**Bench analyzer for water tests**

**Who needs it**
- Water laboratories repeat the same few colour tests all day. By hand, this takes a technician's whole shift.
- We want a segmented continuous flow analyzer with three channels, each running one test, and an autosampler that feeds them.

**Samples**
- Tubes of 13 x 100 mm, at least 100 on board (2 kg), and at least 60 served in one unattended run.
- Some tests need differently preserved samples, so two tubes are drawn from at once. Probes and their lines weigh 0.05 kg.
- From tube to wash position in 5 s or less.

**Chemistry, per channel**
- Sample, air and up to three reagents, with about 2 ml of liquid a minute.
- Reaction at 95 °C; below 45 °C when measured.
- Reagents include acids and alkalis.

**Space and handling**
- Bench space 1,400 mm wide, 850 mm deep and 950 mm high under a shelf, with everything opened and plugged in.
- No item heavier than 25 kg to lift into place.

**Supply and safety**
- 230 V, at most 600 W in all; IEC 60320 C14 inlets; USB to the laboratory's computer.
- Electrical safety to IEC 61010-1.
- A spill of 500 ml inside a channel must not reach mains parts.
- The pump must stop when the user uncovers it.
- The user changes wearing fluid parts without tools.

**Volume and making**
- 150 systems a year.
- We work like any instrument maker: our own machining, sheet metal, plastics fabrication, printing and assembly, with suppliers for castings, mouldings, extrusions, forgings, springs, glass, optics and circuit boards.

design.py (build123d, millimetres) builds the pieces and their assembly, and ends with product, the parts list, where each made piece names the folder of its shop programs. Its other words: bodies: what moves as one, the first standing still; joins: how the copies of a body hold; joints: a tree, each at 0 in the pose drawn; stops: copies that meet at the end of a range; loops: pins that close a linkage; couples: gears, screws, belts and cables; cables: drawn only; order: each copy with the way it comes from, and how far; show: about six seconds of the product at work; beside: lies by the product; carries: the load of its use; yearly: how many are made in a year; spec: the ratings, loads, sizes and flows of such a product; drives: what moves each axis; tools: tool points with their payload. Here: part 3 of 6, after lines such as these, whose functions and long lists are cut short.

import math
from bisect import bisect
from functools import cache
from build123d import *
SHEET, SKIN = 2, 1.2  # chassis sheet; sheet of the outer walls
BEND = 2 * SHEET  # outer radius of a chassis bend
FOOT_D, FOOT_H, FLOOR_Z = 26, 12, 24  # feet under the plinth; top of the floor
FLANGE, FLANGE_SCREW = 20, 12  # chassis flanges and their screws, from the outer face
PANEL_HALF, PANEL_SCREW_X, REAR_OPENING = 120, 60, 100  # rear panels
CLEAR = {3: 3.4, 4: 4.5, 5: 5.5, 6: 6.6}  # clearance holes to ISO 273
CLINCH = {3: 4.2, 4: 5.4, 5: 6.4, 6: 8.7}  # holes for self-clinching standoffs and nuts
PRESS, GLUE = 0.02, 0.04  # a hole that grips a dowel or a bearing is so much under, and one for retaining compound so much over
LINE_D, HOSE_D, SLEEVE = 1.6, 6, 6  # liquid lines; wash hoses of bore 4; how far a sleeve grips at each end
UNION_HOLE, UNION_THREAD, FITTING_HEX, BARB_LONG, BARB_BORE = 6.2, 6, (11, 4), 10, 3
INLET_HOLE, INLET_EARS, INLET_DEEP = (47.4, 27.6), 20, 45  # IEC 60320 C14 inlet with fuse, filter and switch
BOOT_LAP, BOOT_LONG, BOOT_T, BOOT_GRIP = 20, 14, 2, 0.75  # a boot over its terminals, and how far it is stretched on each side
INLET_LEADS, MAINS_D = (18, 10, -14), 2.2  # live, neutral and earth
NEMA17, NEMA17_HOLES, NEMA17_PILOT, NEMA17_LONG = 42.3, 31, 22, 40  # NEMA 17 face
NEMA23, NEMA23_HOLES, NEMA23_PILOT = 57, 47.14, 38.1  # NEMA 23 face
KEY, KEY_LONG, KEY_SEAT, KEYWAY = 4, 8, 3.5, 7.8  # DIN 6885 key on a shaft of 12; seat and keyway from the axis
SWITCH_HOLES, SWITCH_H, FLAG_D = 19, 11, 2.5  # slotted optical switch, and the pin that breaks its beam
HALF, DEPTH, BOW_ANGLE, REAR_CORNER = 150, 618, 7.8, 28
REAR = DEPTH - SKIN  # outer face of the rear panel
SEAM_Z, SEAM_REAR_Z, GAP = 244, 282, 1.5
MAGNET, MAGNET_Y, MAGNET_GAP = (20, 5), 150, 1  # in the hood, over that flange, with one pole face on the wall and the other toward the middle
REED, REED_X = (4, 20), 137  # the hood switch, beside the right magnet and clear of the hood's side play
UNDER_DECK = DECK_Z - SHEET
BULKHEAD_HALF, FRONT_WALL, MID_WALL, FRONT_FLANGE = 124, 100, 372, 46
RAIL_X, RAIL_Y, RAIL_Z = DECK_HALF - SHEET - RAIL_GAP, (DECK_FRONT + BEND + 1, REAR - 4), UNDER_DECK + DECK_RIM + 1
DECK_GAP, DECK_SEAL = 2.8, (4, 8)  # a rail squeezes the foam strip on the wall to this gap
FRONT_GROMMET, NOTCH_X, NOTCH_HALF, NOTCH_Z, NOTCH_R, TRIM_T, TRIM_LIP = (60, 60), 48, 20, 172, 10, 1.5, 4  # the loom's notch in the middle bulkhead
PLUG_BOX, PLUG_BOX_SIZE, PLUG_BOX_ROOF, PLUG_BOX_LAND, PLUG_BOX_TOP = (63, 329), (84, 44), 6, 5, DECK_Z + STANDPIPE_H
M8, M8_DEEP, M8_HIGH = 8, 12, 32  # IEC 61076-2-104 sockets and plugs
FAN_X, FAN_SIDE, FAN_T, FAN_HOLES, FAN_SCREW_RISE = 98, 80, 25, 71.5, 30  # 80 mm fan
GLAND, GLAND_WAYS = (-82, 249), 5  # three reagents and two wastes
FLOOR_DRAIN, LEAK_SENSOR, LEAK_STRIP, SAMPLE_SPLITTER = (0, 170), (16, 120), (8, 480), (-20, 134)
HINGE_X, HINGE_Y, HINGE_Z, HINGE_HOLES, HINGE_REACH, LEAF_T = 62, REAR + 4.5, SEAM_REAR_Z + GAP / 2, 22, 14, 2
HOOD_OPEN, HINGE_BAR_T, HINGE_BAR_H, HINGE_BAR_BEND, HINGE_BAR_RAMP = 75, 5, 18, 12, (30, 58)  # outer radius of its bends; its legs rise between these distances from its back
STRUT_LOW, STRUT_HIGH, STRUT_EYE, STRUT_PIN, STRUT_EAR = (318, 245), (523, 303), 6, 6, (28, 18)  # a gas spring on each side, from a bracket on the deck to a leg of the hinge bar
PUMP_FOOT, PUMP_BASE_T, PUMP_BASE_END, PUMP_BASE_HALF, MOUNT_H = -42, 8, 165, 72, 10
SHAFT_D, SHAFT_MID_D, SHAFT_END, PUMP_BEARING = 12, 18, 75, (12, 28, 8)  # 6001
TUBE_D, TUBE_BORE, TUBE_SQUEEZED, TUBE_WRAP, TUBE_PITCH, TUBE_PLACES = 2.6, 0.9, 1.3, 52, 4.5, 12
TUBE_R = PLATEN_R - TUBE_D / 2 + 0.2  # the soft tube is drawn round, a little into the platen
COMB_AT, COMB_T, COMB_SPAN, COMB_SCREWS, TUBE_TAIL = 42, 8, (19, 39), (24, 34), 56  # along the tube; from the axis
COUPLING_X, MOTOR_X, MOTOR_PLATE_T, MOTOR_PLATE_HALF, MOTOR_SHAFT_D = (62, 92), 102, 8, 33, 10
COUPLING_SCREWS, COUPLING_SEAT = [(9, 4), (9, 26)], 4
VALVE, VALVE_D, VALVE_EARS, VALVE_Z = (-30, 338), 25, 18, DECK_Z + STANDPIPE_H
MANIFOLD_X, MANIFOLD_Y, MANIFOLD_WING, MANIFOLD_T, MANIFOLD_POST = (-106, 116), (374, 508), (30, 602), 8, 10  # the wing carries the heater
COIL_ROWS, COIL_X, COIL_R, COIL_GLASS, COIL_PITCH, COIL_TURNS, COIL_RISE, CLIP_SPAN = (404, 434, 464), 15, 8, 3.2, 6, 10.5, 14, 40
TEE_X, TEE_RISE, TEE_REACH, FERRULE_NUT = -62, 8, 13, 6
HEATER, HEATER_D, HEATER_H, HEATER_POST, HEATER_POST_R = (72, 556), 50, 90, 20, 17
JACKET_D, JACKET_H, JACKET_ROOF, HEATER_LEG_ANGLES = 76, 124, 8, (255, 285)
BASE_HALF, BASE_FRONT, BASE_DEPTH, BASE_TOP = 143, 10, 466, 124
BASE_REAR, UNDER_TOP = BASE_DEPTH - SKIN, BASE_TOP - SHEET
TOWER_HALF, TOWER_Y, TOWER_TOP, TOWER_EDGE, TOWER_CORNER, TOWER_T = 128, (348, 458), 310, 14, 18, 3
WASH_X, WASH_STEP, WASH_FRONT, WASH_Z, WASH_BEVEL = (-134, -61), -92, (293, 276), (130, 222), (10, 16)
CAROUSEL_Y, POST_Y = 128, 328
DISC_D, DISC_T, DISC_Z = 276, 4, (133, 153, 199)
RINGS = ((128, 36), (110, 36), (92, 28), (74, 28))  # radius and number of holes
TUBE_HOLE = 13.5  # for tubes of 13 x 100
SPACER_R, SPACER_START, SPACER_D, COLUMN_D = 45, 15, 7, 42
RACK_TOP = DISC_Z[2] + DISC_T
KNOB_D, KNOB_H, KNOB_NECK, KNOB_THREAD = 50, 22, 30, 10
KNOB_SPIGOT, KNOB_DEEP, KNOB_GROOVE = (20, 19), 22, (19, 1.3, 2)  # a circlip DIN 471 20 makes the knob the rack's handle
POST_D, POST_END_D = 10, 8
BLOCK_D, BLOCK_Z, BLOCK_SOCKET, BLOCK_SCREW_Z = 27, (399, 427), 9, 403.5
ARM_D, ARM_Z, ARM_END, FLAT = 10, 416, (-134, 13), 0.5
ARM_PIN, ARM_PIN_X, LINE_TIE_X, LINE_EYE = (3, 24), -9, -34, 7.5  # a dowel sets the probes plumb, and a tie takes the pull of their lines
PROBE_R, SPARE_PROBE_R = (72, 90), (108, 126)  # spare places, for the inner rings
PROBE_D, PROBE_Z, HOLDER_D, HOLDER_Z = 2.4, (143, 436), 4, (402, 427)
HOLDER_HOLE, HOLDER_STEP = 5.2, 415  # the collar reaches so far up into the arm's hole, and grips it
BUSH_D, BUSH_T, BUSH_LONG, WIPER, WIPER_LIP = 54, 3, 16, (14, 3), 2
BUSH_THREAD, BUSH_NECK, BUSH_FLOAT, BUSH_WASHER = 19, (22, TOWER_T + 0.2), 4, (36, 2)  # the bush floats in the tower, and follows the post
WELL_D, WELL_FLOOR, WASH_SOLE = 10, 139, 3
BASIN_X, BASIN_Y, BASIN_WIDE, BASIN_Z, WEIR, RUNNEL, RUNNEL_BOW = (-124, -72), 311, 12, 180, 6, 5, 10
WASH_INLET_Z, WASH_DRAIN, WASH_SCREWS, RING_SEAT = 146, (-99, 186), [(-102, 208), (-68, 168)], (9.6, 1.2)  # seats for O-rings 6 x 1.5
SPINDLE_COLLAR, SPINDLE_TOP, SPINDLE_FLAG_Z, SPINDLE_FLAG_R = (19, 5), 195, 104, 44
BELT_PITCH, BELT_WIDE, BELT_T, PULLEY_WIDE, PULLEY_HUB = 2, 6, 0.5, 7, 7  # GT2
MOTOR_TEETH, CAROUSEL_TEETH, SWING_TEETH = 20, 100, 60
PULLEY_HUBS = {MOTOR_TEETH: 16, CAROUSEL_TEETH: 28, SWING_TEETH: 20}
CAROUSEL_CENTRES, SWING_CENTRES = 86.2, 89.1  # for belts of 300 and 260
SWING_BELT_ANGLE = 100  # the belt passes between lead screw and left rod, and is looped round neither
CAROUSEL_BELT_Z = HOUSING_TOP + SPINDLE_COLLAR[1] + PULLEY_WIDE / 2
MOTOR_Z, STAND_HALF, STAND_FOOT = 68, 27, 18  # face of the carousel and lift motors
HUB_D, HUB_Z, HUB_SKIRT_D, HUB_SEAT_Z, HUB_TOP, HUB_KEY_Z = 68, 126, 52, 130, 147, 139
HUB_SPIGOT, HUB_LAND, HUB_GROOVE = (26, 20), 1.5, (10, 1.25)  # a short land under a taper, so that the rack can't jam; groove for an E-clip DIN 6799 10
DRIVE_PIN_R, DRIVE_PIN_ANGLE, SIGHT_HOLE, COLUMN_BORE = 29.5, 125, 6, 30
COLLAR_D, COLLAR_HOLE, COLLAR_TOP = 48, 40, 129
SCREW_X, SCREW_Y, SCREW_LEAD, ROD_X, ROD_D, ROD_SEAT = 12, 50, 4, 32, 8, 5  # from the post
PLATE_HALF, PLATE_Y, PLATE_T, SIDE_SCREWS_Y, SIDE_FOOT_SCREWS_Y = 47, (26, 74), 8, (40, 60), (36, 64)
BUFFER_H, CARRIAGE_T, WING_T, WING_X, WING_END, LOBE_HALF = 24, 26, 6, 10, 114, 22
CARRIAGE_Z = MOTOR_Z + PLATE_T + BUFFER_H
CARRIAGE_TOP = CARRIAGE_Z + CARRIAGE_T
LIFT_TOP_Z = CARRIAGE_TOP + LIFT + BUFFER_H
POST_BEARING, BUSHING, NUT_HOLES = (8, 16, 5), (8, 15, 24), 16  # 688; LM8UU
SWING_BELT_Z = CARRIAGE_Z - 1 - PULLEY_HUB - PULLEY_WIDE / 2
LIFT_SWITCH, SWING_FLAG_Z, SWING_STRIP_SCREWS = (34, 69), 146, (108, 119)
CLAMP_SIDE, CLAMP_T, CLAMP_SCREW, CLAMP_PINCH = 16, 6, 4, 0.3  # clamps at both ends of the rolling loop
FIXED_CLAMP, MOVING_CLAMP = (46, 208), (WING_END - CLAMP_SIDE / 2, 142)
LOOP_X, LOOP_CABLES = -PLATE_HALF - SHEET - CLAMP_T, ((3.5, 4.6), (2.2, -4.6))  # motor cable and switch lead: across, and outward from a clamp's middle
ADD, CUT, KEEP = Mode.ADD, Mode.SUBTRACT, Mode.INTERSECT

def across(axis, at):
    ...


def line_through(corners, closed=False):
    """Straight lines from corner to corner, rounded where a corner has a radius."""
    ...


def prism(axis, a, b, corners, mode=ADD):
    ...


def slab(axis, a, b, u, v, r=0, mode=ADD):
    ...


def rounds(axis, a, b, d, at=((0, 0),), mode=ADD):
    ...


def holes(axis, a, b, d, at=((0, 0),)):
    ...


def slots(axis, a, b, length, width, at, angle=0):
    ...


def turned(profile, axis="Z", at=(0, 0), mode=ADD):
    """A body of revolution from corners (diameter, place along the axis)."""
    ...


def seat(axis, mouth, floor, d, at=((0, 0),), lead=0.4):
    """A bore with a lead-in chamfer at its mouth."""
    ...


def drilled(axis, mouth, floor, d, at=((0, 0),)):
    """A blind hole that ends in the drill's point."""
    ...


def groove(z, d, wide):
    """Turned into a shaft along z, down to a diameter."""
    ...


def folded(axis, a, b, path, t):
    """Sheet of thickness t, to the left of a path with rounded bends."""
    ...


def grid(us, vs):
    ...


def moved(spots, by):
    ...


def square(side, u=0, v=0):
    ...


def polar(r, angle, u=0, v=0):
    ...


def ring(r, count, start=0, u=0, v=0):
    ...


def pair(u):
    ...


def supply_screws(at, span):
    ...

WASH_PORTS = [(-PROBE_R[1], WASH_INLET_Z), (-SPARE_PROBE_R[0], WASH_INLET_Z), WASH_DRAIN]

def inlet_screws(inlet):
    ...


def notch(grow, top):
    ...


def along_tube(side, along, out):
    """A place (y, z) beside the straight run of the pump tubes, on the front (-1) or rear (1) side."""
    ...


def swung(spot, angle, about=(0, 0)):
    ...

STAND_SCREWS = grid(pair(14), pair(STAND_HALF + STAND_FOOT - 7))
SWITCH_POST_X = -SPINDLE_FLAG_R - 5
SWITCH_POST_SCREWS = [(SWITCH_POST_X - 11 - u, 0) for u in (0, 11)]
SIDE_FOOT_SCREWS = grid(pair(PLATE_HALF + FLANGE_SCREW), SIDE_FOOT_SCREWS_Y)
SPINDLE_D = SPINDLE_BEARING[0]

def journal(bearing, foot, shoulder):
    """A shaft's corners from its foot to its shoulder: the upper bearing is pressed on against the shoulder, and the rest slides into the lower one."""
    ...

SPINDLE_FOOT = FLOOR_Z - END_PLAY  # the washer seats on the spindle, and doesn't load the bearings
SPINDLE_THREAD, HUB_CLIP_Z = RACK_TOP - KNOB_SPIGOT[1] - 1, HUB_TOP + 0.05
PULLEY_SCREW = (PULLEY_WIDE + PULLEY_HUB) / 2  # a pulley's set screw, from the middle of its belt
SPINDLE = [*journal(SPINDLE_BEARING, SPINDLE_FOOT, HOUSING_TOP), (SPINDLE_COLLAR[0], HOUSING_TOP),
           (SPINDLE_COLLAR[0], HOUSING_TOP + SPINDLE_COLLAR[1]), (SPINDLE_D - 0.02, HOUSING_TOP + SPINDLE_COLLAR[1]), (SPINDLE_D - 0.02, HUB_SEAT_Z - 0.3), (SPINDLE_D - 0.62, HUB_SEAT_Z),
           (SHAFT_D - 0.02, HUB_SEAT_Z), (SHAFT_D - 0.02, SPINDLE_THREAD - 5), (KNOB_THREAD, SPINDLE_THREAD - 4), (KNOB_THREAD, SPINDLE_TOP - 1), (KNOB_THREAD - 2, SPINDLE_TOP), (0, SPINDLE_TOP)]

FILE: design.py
def make_spindle():
    with BuildPart() as spindle:
        turned(SPINDLE)
        groove(HUB_CLIP_Z, *HUB_GROOVE)
        holes("Z", SPINDLE_FOOT, SPINDLE_FOOT + 14, 6)  # M6
        slots("X", KEY_SEAT, SPINDLE_D, KEY_LONG + 0.1, KEY, [(0, HUB_KEY_Z)], 90)
        slab("X", SPINDLE_D / 2 - FLAT, SPINDLE_D, pair(SPINDLE_D), (CAROUSEL_BELT_Z + PULLEY_SCREW - 4, CAROUSEL_BELT_Z + PULLEY_SCREW + 4), mode=CUT)
        holes("X", *pair(SPINDLE_D), FLAG_D - PRESS, [(0, SPINDLE_FLAG_Z)])
    return spindle.part


def motor_slots(a, b, at, angle):
    """A NEMA 17 face that slides to tension its belt."""
    slots("Z", a, b, CLEAR[3] + 3, CLEAR[3], square(NEMA17_HOLES, *at), angle)
    slots("Z", a, b, NEMA17_PILOT + 4, NEMA17_PILOT + 1, [at], angle)


def make_motor_stand():
    toe = STAND_HALF + STAND_FOOT
    with BuildPart() as stand:
        folded("X", *pair(25), [(-toe, FLOOR_Z), (-STAND_HALF, FLOOR_Z, BEND), (-STAND_HALF, MOTOR_Z, SHEET), (STAND_HALF, MOTOR_Z, SHEET),
                                (STAND_HALF, FLOOR_Z, BEND), (toe, FLOOR_Z)], SHEET)
        motor_slots(MOTOR_Z, MOTOR_Z + SHEET, (0, 0), 0)
        holes("Z", FLOOR_Z, FLOOR_Z + SHEET, CLEAR[4], STAND_SCREWS)
    return stand.part


def switch_screws(z):
    return [(0, z + rise) for rise in pair(SWITCH_HOLES / 2)]


def make_switch_post():
    with BuildPart() as post:
        folded("Y", *pair(9), [(SWITCH_POST_X - 29, FLOOR_Z), (SWITCH_POST_X, FLOOR_Z, BEND), (SWITCH_POST_X, SPINDLE_FLAG_Z + 15)], SHEET)
        holes("Z", FLOOR_Z, FLOOR_Z + SHEET, CLEAR[4], SWITCH_POST_SCREWS)
        holes("X", SWITCH_POST_X - SHEET, SWITCH_POST_X, CLINCH[3], switch_screws(SPINDLE_FLAG_Z))
    return post.part


SPILL_COLLAR = [(34, UNDER_TOP), (COLLAR_HOLE, UNDER_TOP), (COLLAR_HOLE, BASE_TOP), (COLLAR_D, BASE_TOP), (COLLAR_D, COLLAR_TOP - 0.5), (COLLAR_D - 1, COLLAR_TOP), (34, COLLAR_TOP)]


def make_spill_collar():
    with BuildPart() as collar:
        turned(SPILL_COLLAR)
    return collar.part


HUB = [(HUB_SKIRT_D, HUB_Z), (HUB_D - 1, HUB_Z), (HUB_D, HUB_Z + 0.5), (HUB_D, DISC_Z[0]), (HUB_SPIGOT[0], DISC_Z[0]), (HUB_SPIGOT[0], DISC_Z[0] + HUB_LAND),
       (HUB_SPIGOT[1], HUB_TOP), (SHAFT_D, HUB_TOP), (SHAFT_D, HUB_SEAT_Z + 0.4), (SHAFT_D + 0.8, HUB_SEAT_Z), (HUB_SKIRT_D, HUB_SEAT_Z)]
DRIVE_PIN = polar(DRIVE_PIN_R, DRIVE_PIN_ANGLE)  # a rack that stands on this pin holds its knob clear of the thread


def make_hub():
    """Its skirt hangs over the spill collar."""
    with BuildPart() as hub:
        turned(HUB)
        slab("Z", HUB_Z, HUB_TOP, (0, KEYWAY), pair(KEY / 2), mode=CUT)
        holes("Z", HUB_Z, DISC_Z[0], 4 - PRESS, [DRIVE_PIN])
    return hub.part


# ---------------------------------------------------------------- sampler: rack
FLOOR_BORE, DISC_BORE, PIN_HOLE = HUB_SPIGOT[0] + 0.2, KNOB_SPIGOT[0] + 0.4, 4.2
SPACERS = ring(SPACER_R, 3, SPACER_START)


def rack_plate(bore, pin_hole):
    rounds("Z", 0, DISC_T, DISC_D)
    holes("Z", 0, DISC_T, bore)
    holes("Z", 0, DISC_T, SPACER_D + 0.1, SPACERS)
    holes("Z", 0, DISC_T, pin_hole, [DRIVE_PIN])


def make_rack_floor():
    with BuildPart() as disc:
        rack_plate(FLOOR_BORE, PIN_HOLE)
    return disc.part


def make_rack_disc():
    """The drive pin is sighted through the small hole behind the knob"""
    with BuildPart() as disc:
        rack_plate(DISC_BORE, SIGHT_HOLE)
        holes("Z", 0, DISC_T, TUBE_HOLE, [spot for r, count in RINGS for spot in ring(r, count, 90)])
    return disc.part


def sleeve(d, bore, long):
    with BuildPart() as tube:
        rounds("Z", 0, long, d)
        if bore:
            holes("Z", 0, long, bore)
    return tube.part


RACK_COLLAR_H, RACK_COLUMN_H = (b - a - DISC_T for a, b in zip(DISC_Z, DISC_Z[1:]))


def make_rack_collar():
    return sleeve(COLUMN_D, COLUMN_BORE, RACK_COLLAR_H)


def make_rack_column():
    return sleeve(COLUMN_D, COLUMN_BORE, RACK_COLUMN_H)


def make_rack_spacer():
    return sleeve(SPACER_D, 0, RACK_TOP - DISC_Z[0])


KNOB_END = -KNOB_SPIGOT[1]
KNOB_CLIP_Z = KNOB_END + KNOB_GROOVE[2]  # the knob rises off its thread before the circlip lifts the rack
KNOB = [(0, KNOB_END), (KNOB_SPIGOT[0] - 1, KNOB_END), (KNOB_SPIGOT[0], KNOB_END + 0.5), (KNOB_SPIGOT[0], 0), (KNOB_NECK, 0), (KNOB_NECK, 3),
        (KNOB_D, 6, 12), (KNOB_D, KNOB_H, 2), (0, KNOB_H)]


def make_knob():
    with BuildPart() as knob:
        turned(KNOB)
        groove(KNOB_CLIP_Z, *KNOB_GROOVE[:2])
        holes("Z", KNOB_END, KNOB_END + KNOB_DEEP, KNOB_THREAD)  # M10
    return knob.part


# ---------------------------------------------------------------- sampler: lift and swing, x and y from the post
RODS = grid(pair(ROD_X), [SCREW_Y])
POST_SEAT = POST_BEARING[1] - PRESS / 2
LIFT_SWITCH_SCREWS = [(LIFT_SWITCH[0] + u, LIFT_SWITCH[1]) for u in pair(SWITCH_HOLES / 2)]
SCREW, SWING_AXIS = (SCREW_X, SCREW_Y), polar(SWING_CENTRES, SWING_BELT_ANGLE)
NUT_SCREWS = moved(grid(pair(NUT_HOLES / 2), [0]), SCREW)
CLAMP_SCREWS = grid([0], pair(CLAMP_SCREW))
LOOP_STRIP_SCREWS = [(MOVING_CLAMP[0] + v, CARRIAGE_Z + WING_T / 2) for v in pair(4)]
SIDE_SCREWS = grid(SIDE_SCREWS_Y, (MOTOR_Z + PLATE_T / 2, LIFT_TOP_Z + PLATE_T / 2))


def lift_plate(z):
    slab("Z", z, z + PLATE_T, pair(PLATE_HALF), PLATE_Y, 2)
    for side in (-1, 1):
        holes("X", *sorted((side * PLATE_HALF, side * (PLATE_HALF - 8))), 3, grid(SIDE_SCREWS_Y, [z + PLATE_T / 2]))  # M3


def make_lift_base():
    top = MOTOR_Z + PLATE_T
    with BuildPart() as plate:
        lift_plate(MOTOR_Z)
        seat("Z", top, top - ROD_SEAT, ROD_D - PRESS, RODS)
        holes("Z", MOTOR_Z, top, NEMA17_PILOT + 0.1, [SCREW])
        holes("Z", MOTOR_Z, top, CLEAR[3], square(NEMA17_HOLES, *SCREW))
    return plate.part


def make_lift_top():
    with BuildPart() as plate:
        lift_plate(LIFT_TOP_Z)
        seat("Z", LIFT_TOP_Z, LIFT_TOP_Z + ROD_SEAT + 0.5, ROD_D, RODS)
        holes("Z", LIFT_TOP_Z, LIFT_TOP_Z + PLATE_T, 10, [SCREW])
        holes("Z", LIFT_TOP_Z, LIFT_TOP_Z + PLATE_T, 3, LIFT_SWITCH_SCREWS)  # M3
    return plate.part


def make_lift_side():
    """Turned round, it is the left side too, and carries the loop's fixed clamp."""
    with BuildPart() as side:
        folded("Y", PLATE_Y[0] + 2, PLATE_Y[1] - 2, [(PLATE_HALF, LIFT_TOP_Z + PLATE_T), (PLATE_HALF, FLOOR_Z, BEND), (PLATE_HALF + FLANGE, FLOOR_Z)], SHEET)
        holes("X", PLATE_HALF, PLATE_HALF + SHEET, CLEAR[3], SIDE_SCREWS)
        holes("X", PLATE_HALF, PLATE_HALF + SHEET, CLINCH[3], moved(CLAMP_SCREWS, (2 * SCREW_Y - FIXED_CLAMP[0], FIXED_CLAMP[1])))
        holes("Z", FLOOR_Z, FLOOR_Z + SHEET, CLEAR[4], SIDE_FOOT_SCREWS[1::2])
    return side.part


def make_carriage():
    """A lobe for the post, a bar for the bushings and the nut, and a thin wing for the swing motor and the loop's strip."""
    through, bar, back = ("Z", CARRIAGE_Z, CARRIAGE_TOP), PLATE_HALF - 4, PLATE_Y[1] + 1
    front = [(LOBE_HALF, -16, 8), (LOBE_HALF, SCREW_Y - 15, 6.5), (bar, SCREW_Y - 15, 5)]
    wing = [(bar, back, 4), (WING_X, back, 6.5), (WING_X, WING_END, 4), (-PLATE_HALF, WING_END, 1.5), (-PLATE_HALF, WING_END - 22, 6.5), (-bar, back + 2, 6.5)]
    with BuildPart() as carriage:
        prism(*through, [*front, *wing, *((-x, y, r) for x, y, r in front[::-1])])
        slab("Z", CARRIAGE_Z + WING_T, CARRIAGE_TOP, pair(PLATE_HALF), (SCREW_Y + 14, WING_END), mode=CUT)
        holes(*through, 13, [(0, 0), *RODS])
        seat("Z", CARRIAGE_TOP, CARRIAGE_TOP - POST_BEARING[2], POST_SEAT)
        seat("Z", CARRIAGE_Z, CARRIAGE_Z + POST_BEARING[2], POST_SEAT)
        seat("Z", CARRIAGE_TOP, CARRIAGE_TOP - BUSHING[2], BUSHING[1] + GLUE, RODS)
        holes(*through, 10.5, [SCREW])
        holes("Z", CARRIAGE_TOP - 9, CARRIAGE_TOP, 3, NUT_SCREWS)  # M3
        holes(*through, FLAG_D - PRESS, [LIFT_SWITCH])
        motor_slots(CARRIAGE_Z, CARRIAGE_Z + WING_T, SWING_AXIS, 90)
        holes("X", LOBE_HALF - 8, LOBE_HALF, 3, grid([0], SWING_STRIP_SCREWS))  # M3
        holes("X", -PLATE_HALF, 8 - PLATE_HALF, 3, LOOP_STRIP_SCREWS)  # M3
    return carriage.part


def make_loop_strip():
    """Carries the loop's moving clamp on the carriage."""
    through, (y, z) = ("X", -PLATE_HALF - SHEET, -PLATE_HALF), MOVING_CLAMP
    with BuildPart() as strip:
        slab(*through, (y - CLAMP_SIDE / 2, y + CLAMP_SIDE / 2), (CARRIAGE_Z - 2, z + CLAMP_SIDE / 2 + 1), 2)
        holes(*through, CLEAR[3], LOOP_STRIP_SCREWS)
        holes(*through, CLINCH[3], moved(CLAMP_SCREWS, MOVING_CLAMP))
    return strip.part


def make_loop_clamp():
    """One half, parted at z = 0. Its grooves pinch the cables' jackets, and flare at both ends."""
    end = CLAMP_SIDE / 2
    with BuildPart() as clamp:
        slab("Z", 0, CLAMP_T, pair(end), pair(end))
        for d, out in LOOP_CABLES:
            grip, mouth = d - CLAMP_PINCH, d + 1
            turned([(0, -end), (mouth, -end), (grip, 3 - end), (grip, end - 3), (mouth, end), (0, end)], "Y", (out, 0), CUT)
        holes("Z", 0, CLAMP_T, CLEAR[3], CLAMP_SCREWS)
    return clamp.part


def make_switch_strip():
    through = ("X", LOBE_HALF, LOBE_HALF + SHEET)
    with BuildPart() as strip:
        slab(*through, pair(7), (SWING_STRIP_SCREWS[0] - 6, SWING_FLAG_Z + 15), 2)
        holes(*through, CLEAR[3], grid([0], SWING_STRIP_SCREWS))
        holes(*through, CLINCH[3], switch_screws(SWING_FLAG_Z))
    return strip.part


# ---------------------------------------------------------------- sampler: post, arm and wash station
POST_FOOT, POST_TOP = SWING_BELT_Z - 5, BLOCK_Z[0] + BLOCK_SOCKET - 0.5
POST = [*journal(POST_BEARING, POST_FOOT, CARRIAGE_TOP), (POST_D, CARRIAGE_TOP), (POST_D, BLOCK_Z[0] - 0.3), (POST_D - 0.6, BLOCK_Z[0]),
        (POST_END_D - 0.02, BLOCK_Z[0]), (POST_END_D - 0.02, POST_TOP - 0.5), (POST_END_D - 1.02, POST_TOP), (0, POST_TOP)]
POST_FLATS = (SWING_BELT_Z + PULLEY_SCREW, BLOCK_SCREW_Z)


def make_post():
    with BuildPart() as post:
        turned(POST)
        for z in POST_FLATS:
            slab("X", POST_END_D / 2 - FLAT, POST_D, pair(POST_D), (z - 3, z + 3), mode=CUT)
        holes("X", *pair(POST_D), FLAG_D - PRESS, [(0, SWING_FLAG_Z)])
    return post.part


BUSH_BORE, WIPER_Z = POST_D + 0.6, WIPER_LIP - BUSH_LONG
POST_BUSH = [(BUSH_BORE, -BUSH_LONG), (BUSH_THREAD - 1.4, -BUSH_LONG), (BUSH_THREAD, 0.7 - BUSH_LONG), (BUSH_THREAD, -BUSH_NECK[1]), (BUSH_NECK[0], -BUSH_NECK[1]), (BUSH_NECK[0], 0),
             (BUSH_D, 0), (BUSH_D, BUSH_T - 1), (BUSH_D - 2, BUSH_T), (BUSH_BORE, BUSH_T), (BUSH_BORE, WIPER_Z + WIPER[1]), (WIPER[0], WIPER_Z + WIPER[1]), (WIPER[0], WIPER_Z), (BUSH_BORE, WIPER_Z)]


def make_post_bush():
    """A cover for the post's hole, not a guide: its nut clamps the washer against the neck, and leaves the tower's wall free."""
    with BuildPart() as bush:
        turned(POST_BUSH)  # M19 x 1 under the flange
    return bush.part


ARM_BLOCK = [(0, BLOCK_Z[0]), (BLOCK_D - 2, BLOCK_Z[0]), (BLOCK_D, BLOCK_Z[0] + 1), (BLOCK_D, BLOCK_Z[1] - 1), (BLOCK_D - 2, BLOCK_Z[1]), (0, BLOCK_Z[1])]


def make_arm_block():
    with BuildPart() as block:
        turned(ARM_BLOCK)
        holes("Z", BLOCK_Z[0], BLOCK_Z[0] + BLOCK_SOCKET, POST_END_D)
        holes("X", *pair(BLOCK_D), ARM_D + 0.05, [(0, ARM_Z)])
        holes("X", 0, BLOCK_D, 4, [(0, BLOCK_SCREW_Z)])  # M4
        holes("Z", ARM_Z, BLOCK_Z[1], 4)  # M4
        drilled("Z", BLOCK_Z[0], BLOCK_Z[0] + ARM_PIN[1] + 1, ARM_PIN[0] - PRESS, [(ARM_PIN_X, 0)])
    return block.part

ARM = [(0, ARM_END[0]), (ARM_D - 3, ARM_END[0]), (ARM_D, ARM_END[0] + 1.5), (ARM_D, ARM_END[1] - 1), (ARM_D - 2, ARM_END[1]), (0, ARM_END[1])]


def make_arm():
    with BuildPart() as arm:
        turned(ARM, "X")
        slab("Z", ARM_D / 2 - FLAT, ARM_D, pair(4), pair(ARM_D), mode=CUT)  # for the lock screw
        holes("Z", *pair(ARM_D), HOLDER_HOLE, [(-r, 0) for r in PROBE_R + SPARE_PROBE_R])
        holes("Z", *pair(ARM_D), ARM_PIN[0], [(ARM_PIN_X, 0)])
    return arm.part


PROBE_GUIDE, HOLDER_LAND = PROBE_D + 0.05, HOLDER_HOLE - 0.04
PROBE_HOLDER = [(PROBE_GUIDE, HOLDER_Z[0]), (HOLDER_D - 0.6, HOLDER_Z[0]), (HOLDER_D, HOLDER_Z[0] + 0.6), (HOLDER_D, HOLDER_STEP), (HOLDER_LAND, HOLDER_STEP + 0.4),
                (HOLDER_LAND, ARM_Z + ARM_D / 2), (7, ARM_Z + ARM_D / 2), (7, HOLDER_Z[1] - 1), (5, HOLDER_Z[1]), (PROBE_GUIDE, HOLDER_Z[1])]


def make_probe_holder():
    """It pulls out of the arm with probe, collar and line as one, and plugs into a spare place, for the inner rings."""
    with BuildPart() as holder:
        turned(PROBE_HOLDER)
    return holder.part


WELLS = [(-r, POST_Y) for r in PROBE_R + SPARE_PROBE_R]
WASH_PLAN = [(WASH_X[0] + WASH_BEVEL[0], TOWER_Y[0], 3), (WASH_X[0], TOWER_Y[0] - WASH_BEVEL[1], 3), (WASH_X[0], WASH_FRONT[0], 6), (WASH_STEP - 8, WASH_FRONT[0], 11),
             (WASH_STEP, WASH_FRONT[1], 6), (WASH_X[1], WASH_FRONT[1], 6), (WASH_X[1], TOWER_Y[0], 3)]
WASH_LOW, WASH_THREAD = WASH_Z[0] + WASH_SOLE, 12
RUNNELS = [[(a, y), (a - RUNNEL_BOW, y + way * RUNNEL_BOW), (b + RUNNEL_BOW, y + way * RUNNEL_BOW), (b, y)] for (a, y), (b, _), way in zip(WELLS[:2], WELLS[2:], (-1, 1))]


def runnel(a, b, width, start, end):
    slots("Z", a, b, math.dist(start, end) + width, width, [tuple((u + v) / 2 for u, v in zip(start, end))], math.degrees(math.atan2(end[1] - start[1], end[0] - start[0])))


def make_wash_station():
    """Water rises in four wells, one under each place of the arm, runs over their weirs into a basin, and drains to the rear.
    A runnel in the underside joins each probe's well to its spare one, round the well between: so each probe has a pump channel to itself."""
    top, rear = WASH_Z[1], TOWER_Y[0]
    with BuildPart() as station:
        prism("Z", WASH_LOW, top, WASH_PLAN)
        runnel(BASIN_Z, top, BASIN_WIDE, *grid(BASIN_X, [BASIN_Y]))
        holes("Z", WELL_FLOOR, top, WELL_D, WELLS)
        for x, y in WELLS:
            runnel(top - WEIR, top, RUNNEL, (x, y), (x, BASIN_Y))
        for path in RUNNELS:
            for ends in zip(path, path[1:]):
                runnel(WASH_LOW, WELL_FLOOR + 0.5, RUNNEL, *ends)
        holes("Y", POST_Y, rear, BARB_BORE, WASH_PORTS[:2])
        holes("Y", BASIN_Y + 2, rear, BARB_BORE + 1, WASH_PORTS[2:])
        holes("Y", rear - RING_SEAT[1], rear, RING_SEAT[0], WASH_PORTS)
        holes("Y", rear - WASH_THREAD - 1.5, rear, 6, WASH_PORTS)  # M6 x 0.75
        holes("Y", rear - 12, rear, 4, WASH_SCREWS)  # M4
    return station.part


def make_wash_sole():
    """Closes the runnels"""
    with BuildPart() as sole:
        prism("Z", WASH_Z[0], WASH_LOW, WASH_PLAN)
    return sole.part


# ---------------------------------------------------------------- standard parts
HEADS = {"ISO4762": {3: (5.5, 3, 2.5), 4: (7, 4, 3), 5: (8.5, 5, 4)}, "ISO7380": {3: (5.7, 1.65, 2), 4: (7.6, 2.2, 2.5), 6: (10.5, 3.3, 4)}}  # across, high, key
CLINCH_NUTS = {3: (6.3, 1.5), 4: (7.9, 2), 5: (8.7, 2), 6: (11, 4)}  # across, high
E_CLIPS = {5: (11, 0.7), 10: (20, 1.2)}  # across, thick


def hexagon(a, b, flats, mode=ADD):
    prism("Z", a, b, ring(flats / math.sqrt(3), 6), mode)


@cache
def standard(name):
    """A part of the catalogue, by its name."""
    kind, size = name.split()
    d, long = (*map(float, size.lstrip("M").split("x")), 0)[:2]
    shank = [(0, -long), (0.78 * d, -long), (d, 0.12 * d - long), (d, 0)]
    with BuildPart() as part:
        if kind in HEADS:
            head, high, key = HEADS[kind][d]
            crown = [(head, 0.9 * high), (0.9 * head, high)] if kind == "ISO4762" else [(head, 0.15 * high), (0.86 * head, 0.55 * high), (0.5 * head, high)]
            turned([*shank, (head, 0), *crown, (0, high)])
            hexagon(0.45 * high, high, key, CUT)
        elif kind == "ISO4026":
            turned([*shank, (0, 0)])
            hexagon(-0.5 * d, 0, d / 2, CUT)
        elif kind == "ISO2338":
            turned([(0, 0), (0.8 * d, 0), (d, 0.1 * d), (d, long - 0.1 * d), (0.8 * d, long), (0, long)])
        elif kind == "ISO4032":
            hexagon(0, 3.2, 7)
            holes("Z", 0, 3.2, d)
        elif kind == "ISO7089":
            turned([(d + 0.3, 0), (2 * d, 0), (2 * d, 1), (d + 0.3, 1)])
        elif kind == "CLINCH":
            body, high = CLINCH_NUTS[d]
            turned([(d, -0.9), (CLINCH[d], -0.9), (CLINCH[d], 0), (body, 0), (body, high), (d, high)])
        elif kind == "STANDOFF":
            turned([(d, 0), (CLINCH[d], 0), (CLINCH[d], long), (d, long)])
        elif kind == "STUD":
            turned([(0, 0), (d, 0), (d, long - 0.48), (0.78 * d, long), (0, long)])
        elif kind == "INSERT":
            turned([(d, 0), (d + 1, 0), (d + 1, -long), (d, -long)])
        elif kind == "DIN6799":
            (outside, t), gap = E_CLIPS[d], 0.41 * d
            turned([(d, 0), (outside, 0), (outside, t), (d, t)])
            prism("Z", 0, t, [(0, -gap), (0.9 * d, -gap), (1.2 * d, -0.8 * d), (1.2 * d, 0.8 * d), (0.9 * d, gap), (0, gap)], CUT)
        elif kind == "ORING":
            Torus((d + long) / 2, long / 2)
        elif kind == "LED":
            turned([(0, 0), (5.8, 0), (5.8, 1), (d, 1), (d, 8.6, 2.45), (0, 8.6)])
            slab("Z", -4, 0, pair(1.5), pair(0.25))
    return part.part


def make_bearing(sizes, ring_of=None):
    """The whole bearing, or its "inner" or "outer" ring."""
    bore, outside, wide = sizes
    race = bore + 0.32 * (outside - bore)
    return {None: sleeve(outside, bore, wide), "inner": sleeve(race, bore, wide), "outer": sleeve(outside, race + 0.1, wide)}[ring_of]


def revolved(profile, at=(0, 0)):
    with BuildPart() as part:
        turned(profile, at=at)
    return part.part


def make_shoulder_screw(d, long, thread):
    """The thread is one size under the shoulder; z = 0 is the shoulder's end."""
    with BuildPart() as screw:
        turned([(0, -thread), (d - 1.8, -thread), (d - 1, 0.4 - thread), (d - 1, 0), (d, 0), (d, long), (d + 4, long), (d + 4, long + 4), (0, long + 4)])
        hexagon(long + 1.5, long + 4, d / 2, CUT)
    return screw.part


def make_thumb_screw(long, head, high):
    return revolved([(0, -long), (3.2, -long), (4, 0.4 - long), (4, 0), (head, 0), (head, high - 0.6), (head - 1.2, high), (0, high)])


def make_standoff(d, flats, long, stud):
    """A stud below z = 0, and a tapped hole in the top."""
    with BuildPart() as standoff:
        hexagon(0, long, flats)
        rounds("Z", -stud, 0, d)
        holes("Z", max(long - 9, 0.2), long, d)
    return standoff.part


def make_panel_nut(d, flats):
    with BuildPart() as nut:
        hexagon(0, 3, flats)
        holes("Z", 0, 3, d)
    return nut.part


def make_blind_nut():
    """Self-clinching, with a closed end; z = 0 is the sheet's near face."""
    shank, flange = CLINCH[4] + PRESS, CLINCH_NUTS[4][0]
    return revolved([(4, -0.9), (shank, -0.9), (shank, 0), (flange, 0), (flange, 1.5), (6, 1.5), (6, 9.5), (0, 9.5), (0, 7.5), (4, 7.5)])


def make_circlip():
    d, t = KNOB_GROOVE[0], 1.2
    with BuildPart() as clip:
        rounds("Z", 0, t, d + 4.2, [(-0.5, 0)])
        rounds("Z", 0, t, 4.4, grid([d / 2 + 1.3], pair(3.6)))
        holes("Z", 0, t, d)
        holes("Z", 0, t, 2, grid([d / 2 + 1.3], pair(3.6)))
        slab("Z", 0, t, (0, d), pair(1.6), mode=CUT)
    return clip.part


def make_key():
    with BuildPart() as key:
        with BuildSketch():
            SlotOverall(KEY_LONG, KEY)
        extrude(amount=KEY)
    return key.part


# ---------------------------------------------------------------- bought units, to their outside sizes
def make_foot():
    return revolved([(0, -FOOT_H), (FOOT_D - 4, -FOOT_H, 2), (FOOT_D, 0), (6, 0), (6, 17), (0, 17)])


def make_button():
    return revolved([(0, -32), (16, -32), (16, -22), (19, -22), (19, 0), (22, 0), (22, 1), (20.4, 2), (18, 2), (18, -6), (0, -6)])


def make_button_cap():
    return revolved([(0, -6), (18, -6), (18, 3.4, 1.2), (0, 3.4)])


def make_inlet():
    with BuildPart() as inlet:
        slab("Z", -INLET_DEEP, 0, *(pair(side / 2 - 0.3) for side in INLET_HOLE), 1.5)
        slab("Z", 0, 3, pair(26), pair(INLET_EARS + 5), 3)
        prism("Z", -14, 3, [(-21, -9), (3, -9), (3, 3), (-2, 8), (-16, 8), (-21, 3)], CUT)
        for u, v in ((-16, -2), (-9, 2), (-2, -2)):
            slab("Z", -14, -1, (u - 1, u + 1), (v - 2, v + 2))
        slab("Z", 3, 6, (9, 20), pair(9), 1)
        holes("Z", 0, 3, CLEAR[3], inlet_screws((0, 0)))
    return inlet.part


def make_inlet_boot():
    """Stretched over the inlet's rear; only the three leads come out."""
    mouth, end, halves = BOOT_LAP - INLET_DEEP, -INLET_DEEP - BOOT_LONG, [side / 2 - 0.3 - BOOT_GRIP for side in INLET_HOLE]
    with BuildPart() as boot:
        slab("Z", end, mouth, *(pair(half + BOOT_T) for half in halves), 1 + BOOT_T)
        slab("Z", end + BOOT_T, mouth, *map(pair, halves), 1, CUT)
        holes("Z", end, end + BOOT_T, MAINS_D, grid(INLET_LEADS, [0]))
    return boot.part


def make_deck_socket():
    return revolved([(0, -M8_DEEP), (6, -M8_DEEP), (6, -PLUG_BOX_ROOF), (M8, -PLUG_BOX_ROOF), (M8, 0), (11, 0), (11, 3), (M8, 3), (M8, 10), (0, 10)])


def make_deck_plug():
    return revolved([(0, 10), (M8, 10), (M8, 4), (10.5, 4), (10.5, 14), (9, 14), (9, M8_HIGH - 5), (6, M8_HIGH), (0, M8_HIGH)])


def make_deck_seal():
    """Along the right wall and round its rear corner; turned over, along the left."""
    inside = [(HALF - SKIN, RAIL_Y[0]), (HALF - SKIN, REAR, REAR_CORNER - SKIN), (PANEL_HALF + 0.5, REAR)]
    with BuildPart() as seal:
        folded("Z", *pair(DECK_SEAL[1] / 2), inside, DECK_SEAL[0])
    return seal.part


def make_edge_trim():
    front, rear, top = MID_WALL - TRIM_T, MID_WALL + SHEET + TRIM_T, UNDER_DECK - BEND - 1
    with BuildPart() as trim:
        prism("Y", front, rear, notch(0, top))
        for face in (front, rear - TRIM_T):
            prism("Y", face, face + TRIM_T, notch(TRIM_LIP, top))
        prism("Y", front, rear, notch(-TRIM_T, top), CUT)
    return trim.part


def make_hose_clip():
    """Pinched round a hose on a barb's neck; z = 0 is the barb's root."""
    with BuildPart() as clip:
        for grow, mode in ((0.5, ADD), (0, CUT)):
            rounds("Z", 0, 5, HOSE_D - 0.2 + 2 * grow, mode=mode)
            slab("Z", 0, 5, (0, 4.8 + grow), pair(0.8 + grow), mode=mode)
    return clip.part


def make_socket():
    return revolved([(0, -14), (9, -14), (9, -9), (12, -9), (12, 0), (15, 0), (15, 2), (12, 2), (12, 8), (9.4, 8), (9.4, 0), (0, 0)])


def make_link_plug():
    return revolved([(0, 0.5), (9.2, 0.5), (9.2, 8.2), (12, 8.2), (12, 2.5), (15, 2.5), (15, 14), (11, 14), (11, 28), (7, 32), (0, 32)])


def make_earth_lug():
    with BuildPart() as lug:
        rounds("Z", 0, 0.8, 8)
        slab("Z", 0, 0.8, (0, 8), pair(1.5))
        rounds("X", 7, 14, 3.6, [(0, 1.8)])
        holes("Z", 0, 0.8, 4.3)
    return lug.part


def barb(root, way):
    """The corners of a barb for hose of bore 4, from its root to its tip."""
    return [(d, root + way * along) for d, along in ((4.2, 0), (4.2, BARB_LONG - 4), (5, BARB_LONG - 4), (3.8, BARB_LONG), (0, BARB_LONG))]


def make_fitting(thread, union=False):
    """A hose barb on M6 x 0.75; a bulkhead union has one at each end."""
    flats, high = FITTING_HEX
    with BuildPart() as fitting:
        hexagon(0, high, flats)
        turned([*(barb(-thread, -1)[::-1] if union else [(0, -thread)]), (6, -thread), (6, high), *barb(high, 1)])
        holes("Z", -thread - BARB_LONG, high + BARB_LONG, BARB_BORE)
    return fitting.part


GLAND_THREAD, GLAND_LONG, GLAND_HOLES = 8, 18, ring(3.5, GLAND_WAYS, 18)


def make_gland():
    with BuildPart() as gland:
        hexagon(0, 4, 24)
        turned([(0, -GLAND_THREAD), (20, -GLAND_THREAD), (20, 4), (23, 4), (23, GLAND_LONG, 5), (0, GLAND_LONG)])
        holes("Z", -GLAND_THREAD, GLAND_LONG, LINE_D, GLAND_HOLES)
    return gland.part


def make_sleeve(grips):
    """Joins a liquid line, which enters from +z, to the end of a thicker tube at z = 0."""
    bore, line = grips - 0.2, LINE_D - 0.1
    return revolved([(bore, -SLEEVE), (bore + 2, -SLEEVE), (bore + 2, 0), (line + 2, 2), (line + 2, SLEEVE), (line, SLEEVE), (line, 0), (bore, 0)])


def make_line_tie():
    """Round the arm, which lies along x, with an eye in front."""
    with BuildPart() as tie:
        rounds("X", *pair(1.25), ARM_D + 1.6)
        rounds("X", *pair(1.25), 5.6, [(-LINE_EYE, 0)])
        holes("X", *pair(1.25), ARM_D)
        holes("X", *pair(1.25), 4, [(-LINE_EYE, 0)])
    return tie.part


def make_tower_plug():
    with BuildPart() as plug:
        slab("Z", 0, 8, pair(6), pair(12), 1)
        slab("Z", 7, 8, pair(6), pair(0.3), mode=CUT)
    return plug.part


def make_cable_clip():
    with BuildPart() as clip:
        slab("Z", 0, 1, pair(9), pair(7), 1)
        slab("Z", 1, 7, pair(6), pair(4))
        slab("Z", 1, 6, pair(5), pair(4), mode=CUT)
        slab("Z", 6, 7, (3, 5), pair(4), mode=CUT)
    return clip.part


def make_grommet(hole, t, bore, lip):
    return revolved([(bore, -lip), (hole + 2 * lip, -lip), (hole + 2 * lip, 0), (hole, 0), (hole, t), (hole + 2 * lip, t), (hole + 2 * lip, t + lip), (bore, t + lip)])


def make_supply(size, span, d):
    """An enclosed supply; its terminal strip is at the -x end."""
    with BuildPart() as supply:
        slab("Z", 0, size[2], pair(size[0] / 2), pair(size[1] / 2), 1)
        slab("Z", size[2] - 12, size[2], (-size[0] / 2, 14 - size[0] / 2), pair(size[1] / 2 - 4), mode=CUT)
        slots("Z", size[2] - 1, size[2], size[1] - 30, 3, [(x, 0) for x in range(26 - int(size[0] / 2), int(size[0] / 2) - 8, 12)], 90)
        holes("Z", 0, 6, d, supply_screws((0, 0), span))
    return supply.part


def make_fan():
    with BuildPart() as fan:
        slab("Z", 0, FAN_T, pair(FAN_SIDE / 2), pair(FAN_SIDE / 2), 4)
        holes("Z", 0, FAN_T, FAN_SIDE - 4)
        holes("Z", 0, FAN_T, CLEAR[4], square(FAN_HOLES))
        rounds("Z", 0, FAN_T - 2, 32)
        slab("Z", 0, 2, pair(FAN_SIDE / 2), pair(2))
        slab("Z", 0, 2, pair(2), pair(FAN_SIDE / 2))
        with Locations(*(Rot(0, 0, k * 360 / 7) * Pos(25, 0, FAN_T / 2) * Rot(40, 0, 0) for k in range(7))):
            Box(22, 20, 1)
    return fan.part


def make_hood_pad():
    with BuildPart() as pad:
        slab("Z", 0, GAP, pair(6), pair(12), 1)
    return pad.part


def make_hood_magnet():
    with BuildPart() as magnet:
        slab("Z", 0, MAGNET[1], pair(MAGNET[1] / 2), pair(MAGNET[0] / 2))
    return magnet.part


def make_hood_switch():
    with BuildPart() as switch:
        slab("Z", 0, REED[0], pair(REED[0] / 2), pair(REED[1] / 2), 0.5)
    return switch.part


def hinge_leaf(way, knuckles):
    """The hinge's axis is x. The leaf runs up (1) or down (-1), in front of it."""
    face = REAR - HINGE_Y
    slab("Y", face, face + LEAF_T, pair(20), sorted((way * 4.6, way * (HINGE_REACH + 6))), 1)
    for a, b in knuckles:
        rounds("X", a, b, 8)
        slab("Y", face, face + LEAF_T, (a, b), sorted((way * 0.8, way * 6)))
    holes("Y", face, face + LEAF_T, CLEAR[4], grid(pair(HINGE_HOLES / 2), [way * HINGE_REACH]))


def make_fixed_leaf():
    with BuildPart() as leaf:
        hinge_leaf(-1, [(-20, -10.1), (10.1, 20)])
        rounds("X", -20, 20, 4)
    return leaf.part


def make_moving_leaf():
    with BuildPart() as leaf:
        hinge_leaf(1, [(-10, 10)])
        holes("X", -10, 10, 4.1)
    return leaf.part


STRUT_SHUT = math.dist(STRUT_LOW, STRUT_HIGH)
STRUT_STROKE = math.dist(STRUT_LOW, swung((STRUT_HIGH[0] - HINGE_Y, STRUT_HIGH[1] - HINGE_Z), -HOOD_OPEN, (HINGE_Y, HINGE_Z))) - STRUT_SHUT
STRUT_NOSE = 30  # from the rod's eye to the inside of the tube's end


def strut_eye(z):
    rounds("X", *pair(STRUT_EYE / 2 - 0.1), 13, [(0, z)])
    holes("X", *pair(STRUT_EYE), STRUT_PIN + 0.1, [(0, z)])


def make_strut_rod():
    piston = STRUT_NOSE + STRUT_STROKE
    with BuildPart() as rod:
        turned([(0, 4), (5.6, 4), (5.6, 12), (6, 12), (6, piston), (12.9, piston), (12.9, piston + 8), (0, piston + 8)])
        strut_eye(0)
    return rod.part


def make_strut_tube():
    room, top = STRUT_NOSE + STRUT_STROKE + 8 + 5, STRUT_SHUT - 22
    with BuildPart() as tube:
        turned([(6.1, STRUT_NOSE - 10), (15, STRUT_NOSE - 10), (15, top), (5.6, top + 3), (5.6, STRUT_SHUT - 4), (0, STRUT_SHUT - 4), (0, room), (13, room), (13, STRUT_NOSE), (6.1, STRUT_NOSE)])
        strut_eye(STRUT_SHUT)
    return tube.part


def stepper_case(side, front, long):
    cut = side / 2 - 4
    prism("Z", front - long, front, [(-cut, -side / 2), (cut, -side / 2), (side / 2, -cut), (side / 2, cut), (cut, side / 2), (-cut, side / 2), (-side / 2, cut), (-side / 2, -cut)])


def make_stepper():
    """NEMA 17; its face is z = 0, and its socket is on the -x side."""
    with BuildPart() as motor:
        stepper_case(NEMA17, 0, NEMA17_LONG)
        rounds("Z", 0, 2, NEMA17_PILOT)
        slab("Z", 1 - NEMA17_LONG, 9 - NEMA17_LONG, (-NEMA17 / 2 - 5, 0), pair(8))
        turned([(0, -35), (5.06, -35), (5.06, -30.1), (26, -30.1), (26, -7.9), (5.06, -7.9), (5.06, 0), (9, 0), (9, 2), (0, 2)], mode=CUT)
        holes("Z", -5, 0, 3, square(NEMA17_HOLES))
    return motor.part


STEPPER_ROTOR = [(0, -34.9), (5, -34.9), (5, -30), (25.6, -30), (25.6, -8), (5, -8)]


def make_stepper_rotor():
    with BuildPart() as rotor:
        turned([*STEPPER_ROTOR, (5, 23.5), (4, 24), (0, 24)])
        slab("Z", 6, 24, (2, 3), pair(3), mode=CUT)
    return rotor.part


def make_lead_screw():
    """Tr8 x 4, in one piece with the lift motor's rotor."""
    top = LIFT_TOP_Z + 4 - MOTOR_Z
    return revolved([*STEPPER_ROTOR, (5, 0.5), (8, 0.5), (8, top - 1), (6, top), (0, top)])


def make_lead_nut():
    with BuildPart() as nut:
        turned([(8.1, -10), (10.2, -10), (10.2, 0), (22, 0), (22, 3.5), (8.1, 3.5)])
        holes("Z", 0, 3.5, CLEAR[3], grid(pair(NUT_HOLES / 2), [0]))
    return nut.part


def tooth_tips(teeth):
    """Outside diameter of a GT2 pulley."""
    return teeth * BELT_PITCH / math.pi - BELT_T


def make_pulley(teeth, bore, boss=0):
    """z = 0 is the middle of its belt; the set screw comes from +x."""
    d, half, hub = tooth_tips(teeth), PULLEY_WIDE / 2, PULLEY_HUBS[teeth]
    with BuildPart() as pulley:
        with BuildSketch(across("Z", -half)):
            Circle(d / 2)
            with PolarLocations(d / 2 - 0.2, teeth):
                Circle(0.55, mode=CUT)
        extrude(amount=PULLEY_WIDE)
        rounds("Z", half, half + PULLEY_HUB, hub)
        if teeth == MOTOR_TEETH:
            rounds("Z", -half - 1, -half, hub)
        if boss:
            rounds("Z", half, half + PULLEY_HUB + 1, boss)
        holes("Z", -20, 20, bore)
        holes("X", 0, hub, 3, [(0, PULLEY_SCREW)])
    return pulley.part


def make_belt(teeth, centres):
    """From the large pulley at the origin to the motor's on +x. Its teeth are left out"""
    with BuildPart() as belt:
        with BuildSketch(across("Z", -BELT_WIDE / 2)):
            for grow, mode in ((BELT_T, ADD), (0, CUT)):
                large, small = tooth_tips(teeth) / 2 + grow, tooth_tips(MOTOR_TEETH) / 2 + grow
                angle = math.degrees(math.acos((large - small) / centres))
                with BuildLine():
                    ThreePointArc(polar(large, angle), (-large, 0), polar(large, -angle))
                    Line(polar(large, -angle), polar(small, -angle, centres))
                    ThreePointArc(polar(small, -angle, centres), (centres + small, 0), polar(small, angle, centres))
                    Line(polar(small, angle, centres), polar(large, angle))
                make_face(mode=mode)
        extrude(amount=BELT_WIDE)
    return belt.part


def make_slot_switch():
    with BuildPart() as switch:
        slab("Z", 0, 3, pair(12.5), pair(3.2), 2)
        slab("Z", 3, SWITCH_H, pair(6.2), pair(3.2))
        slab("Z", 3, SWITCH_H, pair(1.9), pair(4), mode=CUT)
        holes("Z", 0, 3, 3.2, grid(pair(SWITCH_HOLES / 2), [0]))
    return switch.part


GEARBOX_LONG, PUMP_MOTOR_LONG, OUTPUT_LONG = 48, 56, 25


def make_pump_motor():
    """NEMA 23 stepper behind a planetary gearbox; the gearbox's face is z = 0."""
    with BuildPart() as motor:
        slab("Z", -10, 0, pair(NEMA23 / 2), pair(NEMA23 / 2), 4)
        rounds("Z", -GEARBOX_LONG, -10, NEMA23 - 1)
        stepper_case(NEMA23, -GEARBOX_LONG, PUMP_MOTOR_LONG)
        rounds("Z", 0, 2, NEMA23_PILOT)
        turned([(0, -26), (30, -26), (30, -19.9), (MOTOR_SHAFT_D + 0.06, -19.9), (MOTOR_SHAFT_D + 0.06, 2), (0, 2)], mode=CUT)
        holes("Z", -10, 0, 5, square(NEMA23_HOLES))
    return motor.part


def make_pump_motor_output():
    return revolved([(0, -25.9), (29.6, -25.9), (29.6, -20), (MOTOR_SHAFT_D, -20), (MOTOR_SHAFT_D, OUTPUT_LONG - 0.5), (MOTOR_SHAFT_D - 1, OUTPUT_LONG), (0, OUTPUT_LONG)])


def make_coupling():
    long = COUPLING_X[1] - COUPLING_X[0]
    with BuildPart() as coupling:
        turned([(SHAFT_D, 0), (25, 0), (25, long), (MOTOR_SHAFT_D, long), (MOTOR_SHAFT_D, long / 2), (SHAFT_D, long / 2)])
        for z in (9, long - 10):
            turned([(23, z), (26, z), (26, z + 1), (23, z + 1)], mode=CUT)
        for a, b in ((0, 8), (long - 8, long)):
            slab("Z", a, b, (0, 13), pair(0.5), mode=CUT)
        holes("Y", -13, 0, 3, COUPLING_SCREWS)
        holes("Y", 0, COUPLING_SEAT, 3.2, COUPLING_SCREWS)
        holes("Y", COUPLING_SEAT, 13, 5.7, COUPLING_SCREWS)
    return coupling.part


def make_mount():
    return revolved([(0, -6), (4, -6), (4, 0), (15, 0), (15, MOUNT_H), (4, MOUNT_H), (4, MOUNT_H - 6), (0, MOUNT_H - 6)])


def make_pump_tube():
    """As it lies between rotor and platen, with a collar behind each comb."""
    crest = (0, TUBE_R / math.cos(math.radians(TUBE_WRAP)), TUBE_R)
    path = Plane.YZ * line_through([along_tube(-1, TUBE_TAIL, TUBE_R), crest, along_tube(1, TUBE_TAIL, TUBE_R)])
    with BuildPart() as tube:
        with BuildSketch(Plane(path @ 0, z_dir=path % 0)):
            Circle(TUBE_D / 2)
            Circle(TUBE_BORE / 2, mode=CUT)
        sweep(path=path)
        for side in (-1, 1):
            with BuildSketch(Plane((0, *along_tube(side, COMB_AT + COMB_T / 2, TUBE_R)), z_dir=(0, *along_tube(side, 1, 0)))):
                Circle(2.15)
                Circle(TUBE_D / 2 - 0.3, mode=CUT)
            extrude(amount=3)
    return tube.part


VALVE_TUBE_Z = 18


def make_air_valve():
    with BuildPart() as valve:
        turned([(0, -38), (VALVE_D, -38), (VALVE_D, 0), (16, 0), (16, 24), (14, 25), (0, 25)])
        slab("Z", 0, 2, pair(VALVE_EARS + 5), pair(14), 5)
        holes("Z", 0, 2, CLEAR[3], grid(pair(VALVE_EARS), [0]))
        slab("Y", -9, 9, (-1, 9), (VALVE_TUBE_Z - 1, VALVE_TUBE_Z + 1), mode=CUT)
    return valve.part


def make_leak_sensor():
    """A head, and a sensing strip that runs down the whole deck."""
    with BuildPart() as sensor:
        slab("Z", 0, 8, pair(8), pair(10), 2)
        slab("Z", 0, 0.5, pair(LEAK_STRIP[0] / 2), (0, LEAK_STRIP[1]))
    return sensor.part


COIL_LEG, COIL_SLOPE = 14, math.degrees(math.atan(COIL_PITCH / (2 * math.pi * COIL_R)))


def make_coil(count):
    """Wound about z; both legs point to -y. The bore is left out"""
    with BuildPart() as coil:
        with BuildLine():
            turns = Helix(COIL_PITCH, COIL_PITCH * count, COIL_R)
        with BuildSketch(Plane(turns @ 0, z_dir=turns % 0)):
            Circle(COIL_GLASS / 2)
        sweep(is_frenet=True)
        for end in coil.faces().filter_by(GeomType.PLANE):
            extrude(end, COIL_LEG)
    return coil.part


def make_coil_clip():
    r = COIL_R + COIL_GLASS / 2
    with BuildPart() as clip:
        rounds("X", -7, 7, 2 * r + 1.6, [(0, COIL_RISE)])
        slab("Z", 0, COIL_RISE - r, pair(7), pair(4))
        rounds("Z", -MANIFOLD_T, 0, 4)
        holes("X", -7, 7, 2 * r, [(0, COIL_RISE)])
        slab("X", -7, 7, pair(r - 0.6), (COIL_RISE, COIL_RISE + 2 * r), mode=CUT)
    return clip.part


def make_tee():
    """The run lies along x, and the branch points up. Each port has a ferrule nut that takes a liquid line."""
    with BuildPart() as tee:
        slab("Z", 0, TEE_RISE + 5, pair(7), pair(5), 2)
        rounds("Z", -MANIFOLD_T, 0, 4)
        rounds("X", *pair(TEE_REACH), FERRULE_NUT, [(0, TEE_RISE)])
        rounds("Z", TEE_RISE, TEE_RISE + TEE_REACH, FERRULE_NUT)
        holes("X", *pair(TEE_REACH), LINE_D, [(0, TEE_RISE)])
        holes("Z", TEE_RISE, TEE_RISE + TEE_REACH, LINE_D)
    return tee.part


HEATER_COIL_Z, HEATER_COIL_D = (3, HEATER_H - 12), HEATER_D + 6
HEATER_LEGS, HEATER_LEG_TOP = [polar(HEATER_D / 2 + COIL_GLASS / 2 + 0.1, angle) for angle in HEATER_LEG_ANGLES], JACKET_H + 8


def make_heater_coil():
    """Twenty-five turns of glass tube, wound double so that both legs rise from the top, and bedded on the core in 0.3 of heat-conducting paste that sets soft.
    The turns are drawn as one close ribbed sleeve"""
    low, top = HEATER_COIL_Z
    with BuildPart() as coil:
        turned([(HEATER_D + 0.1, top), (HEATER_D + 0.1, low), *((HEATER_COIL_D - 2 * (k % 2 == 0), low + 1.5 * k) for k in range(51))])
        rounds("Z", top - 1, HEATER_LEG_TOP, COIL_GLASS, HEATER_LEGS)
    return coil.part
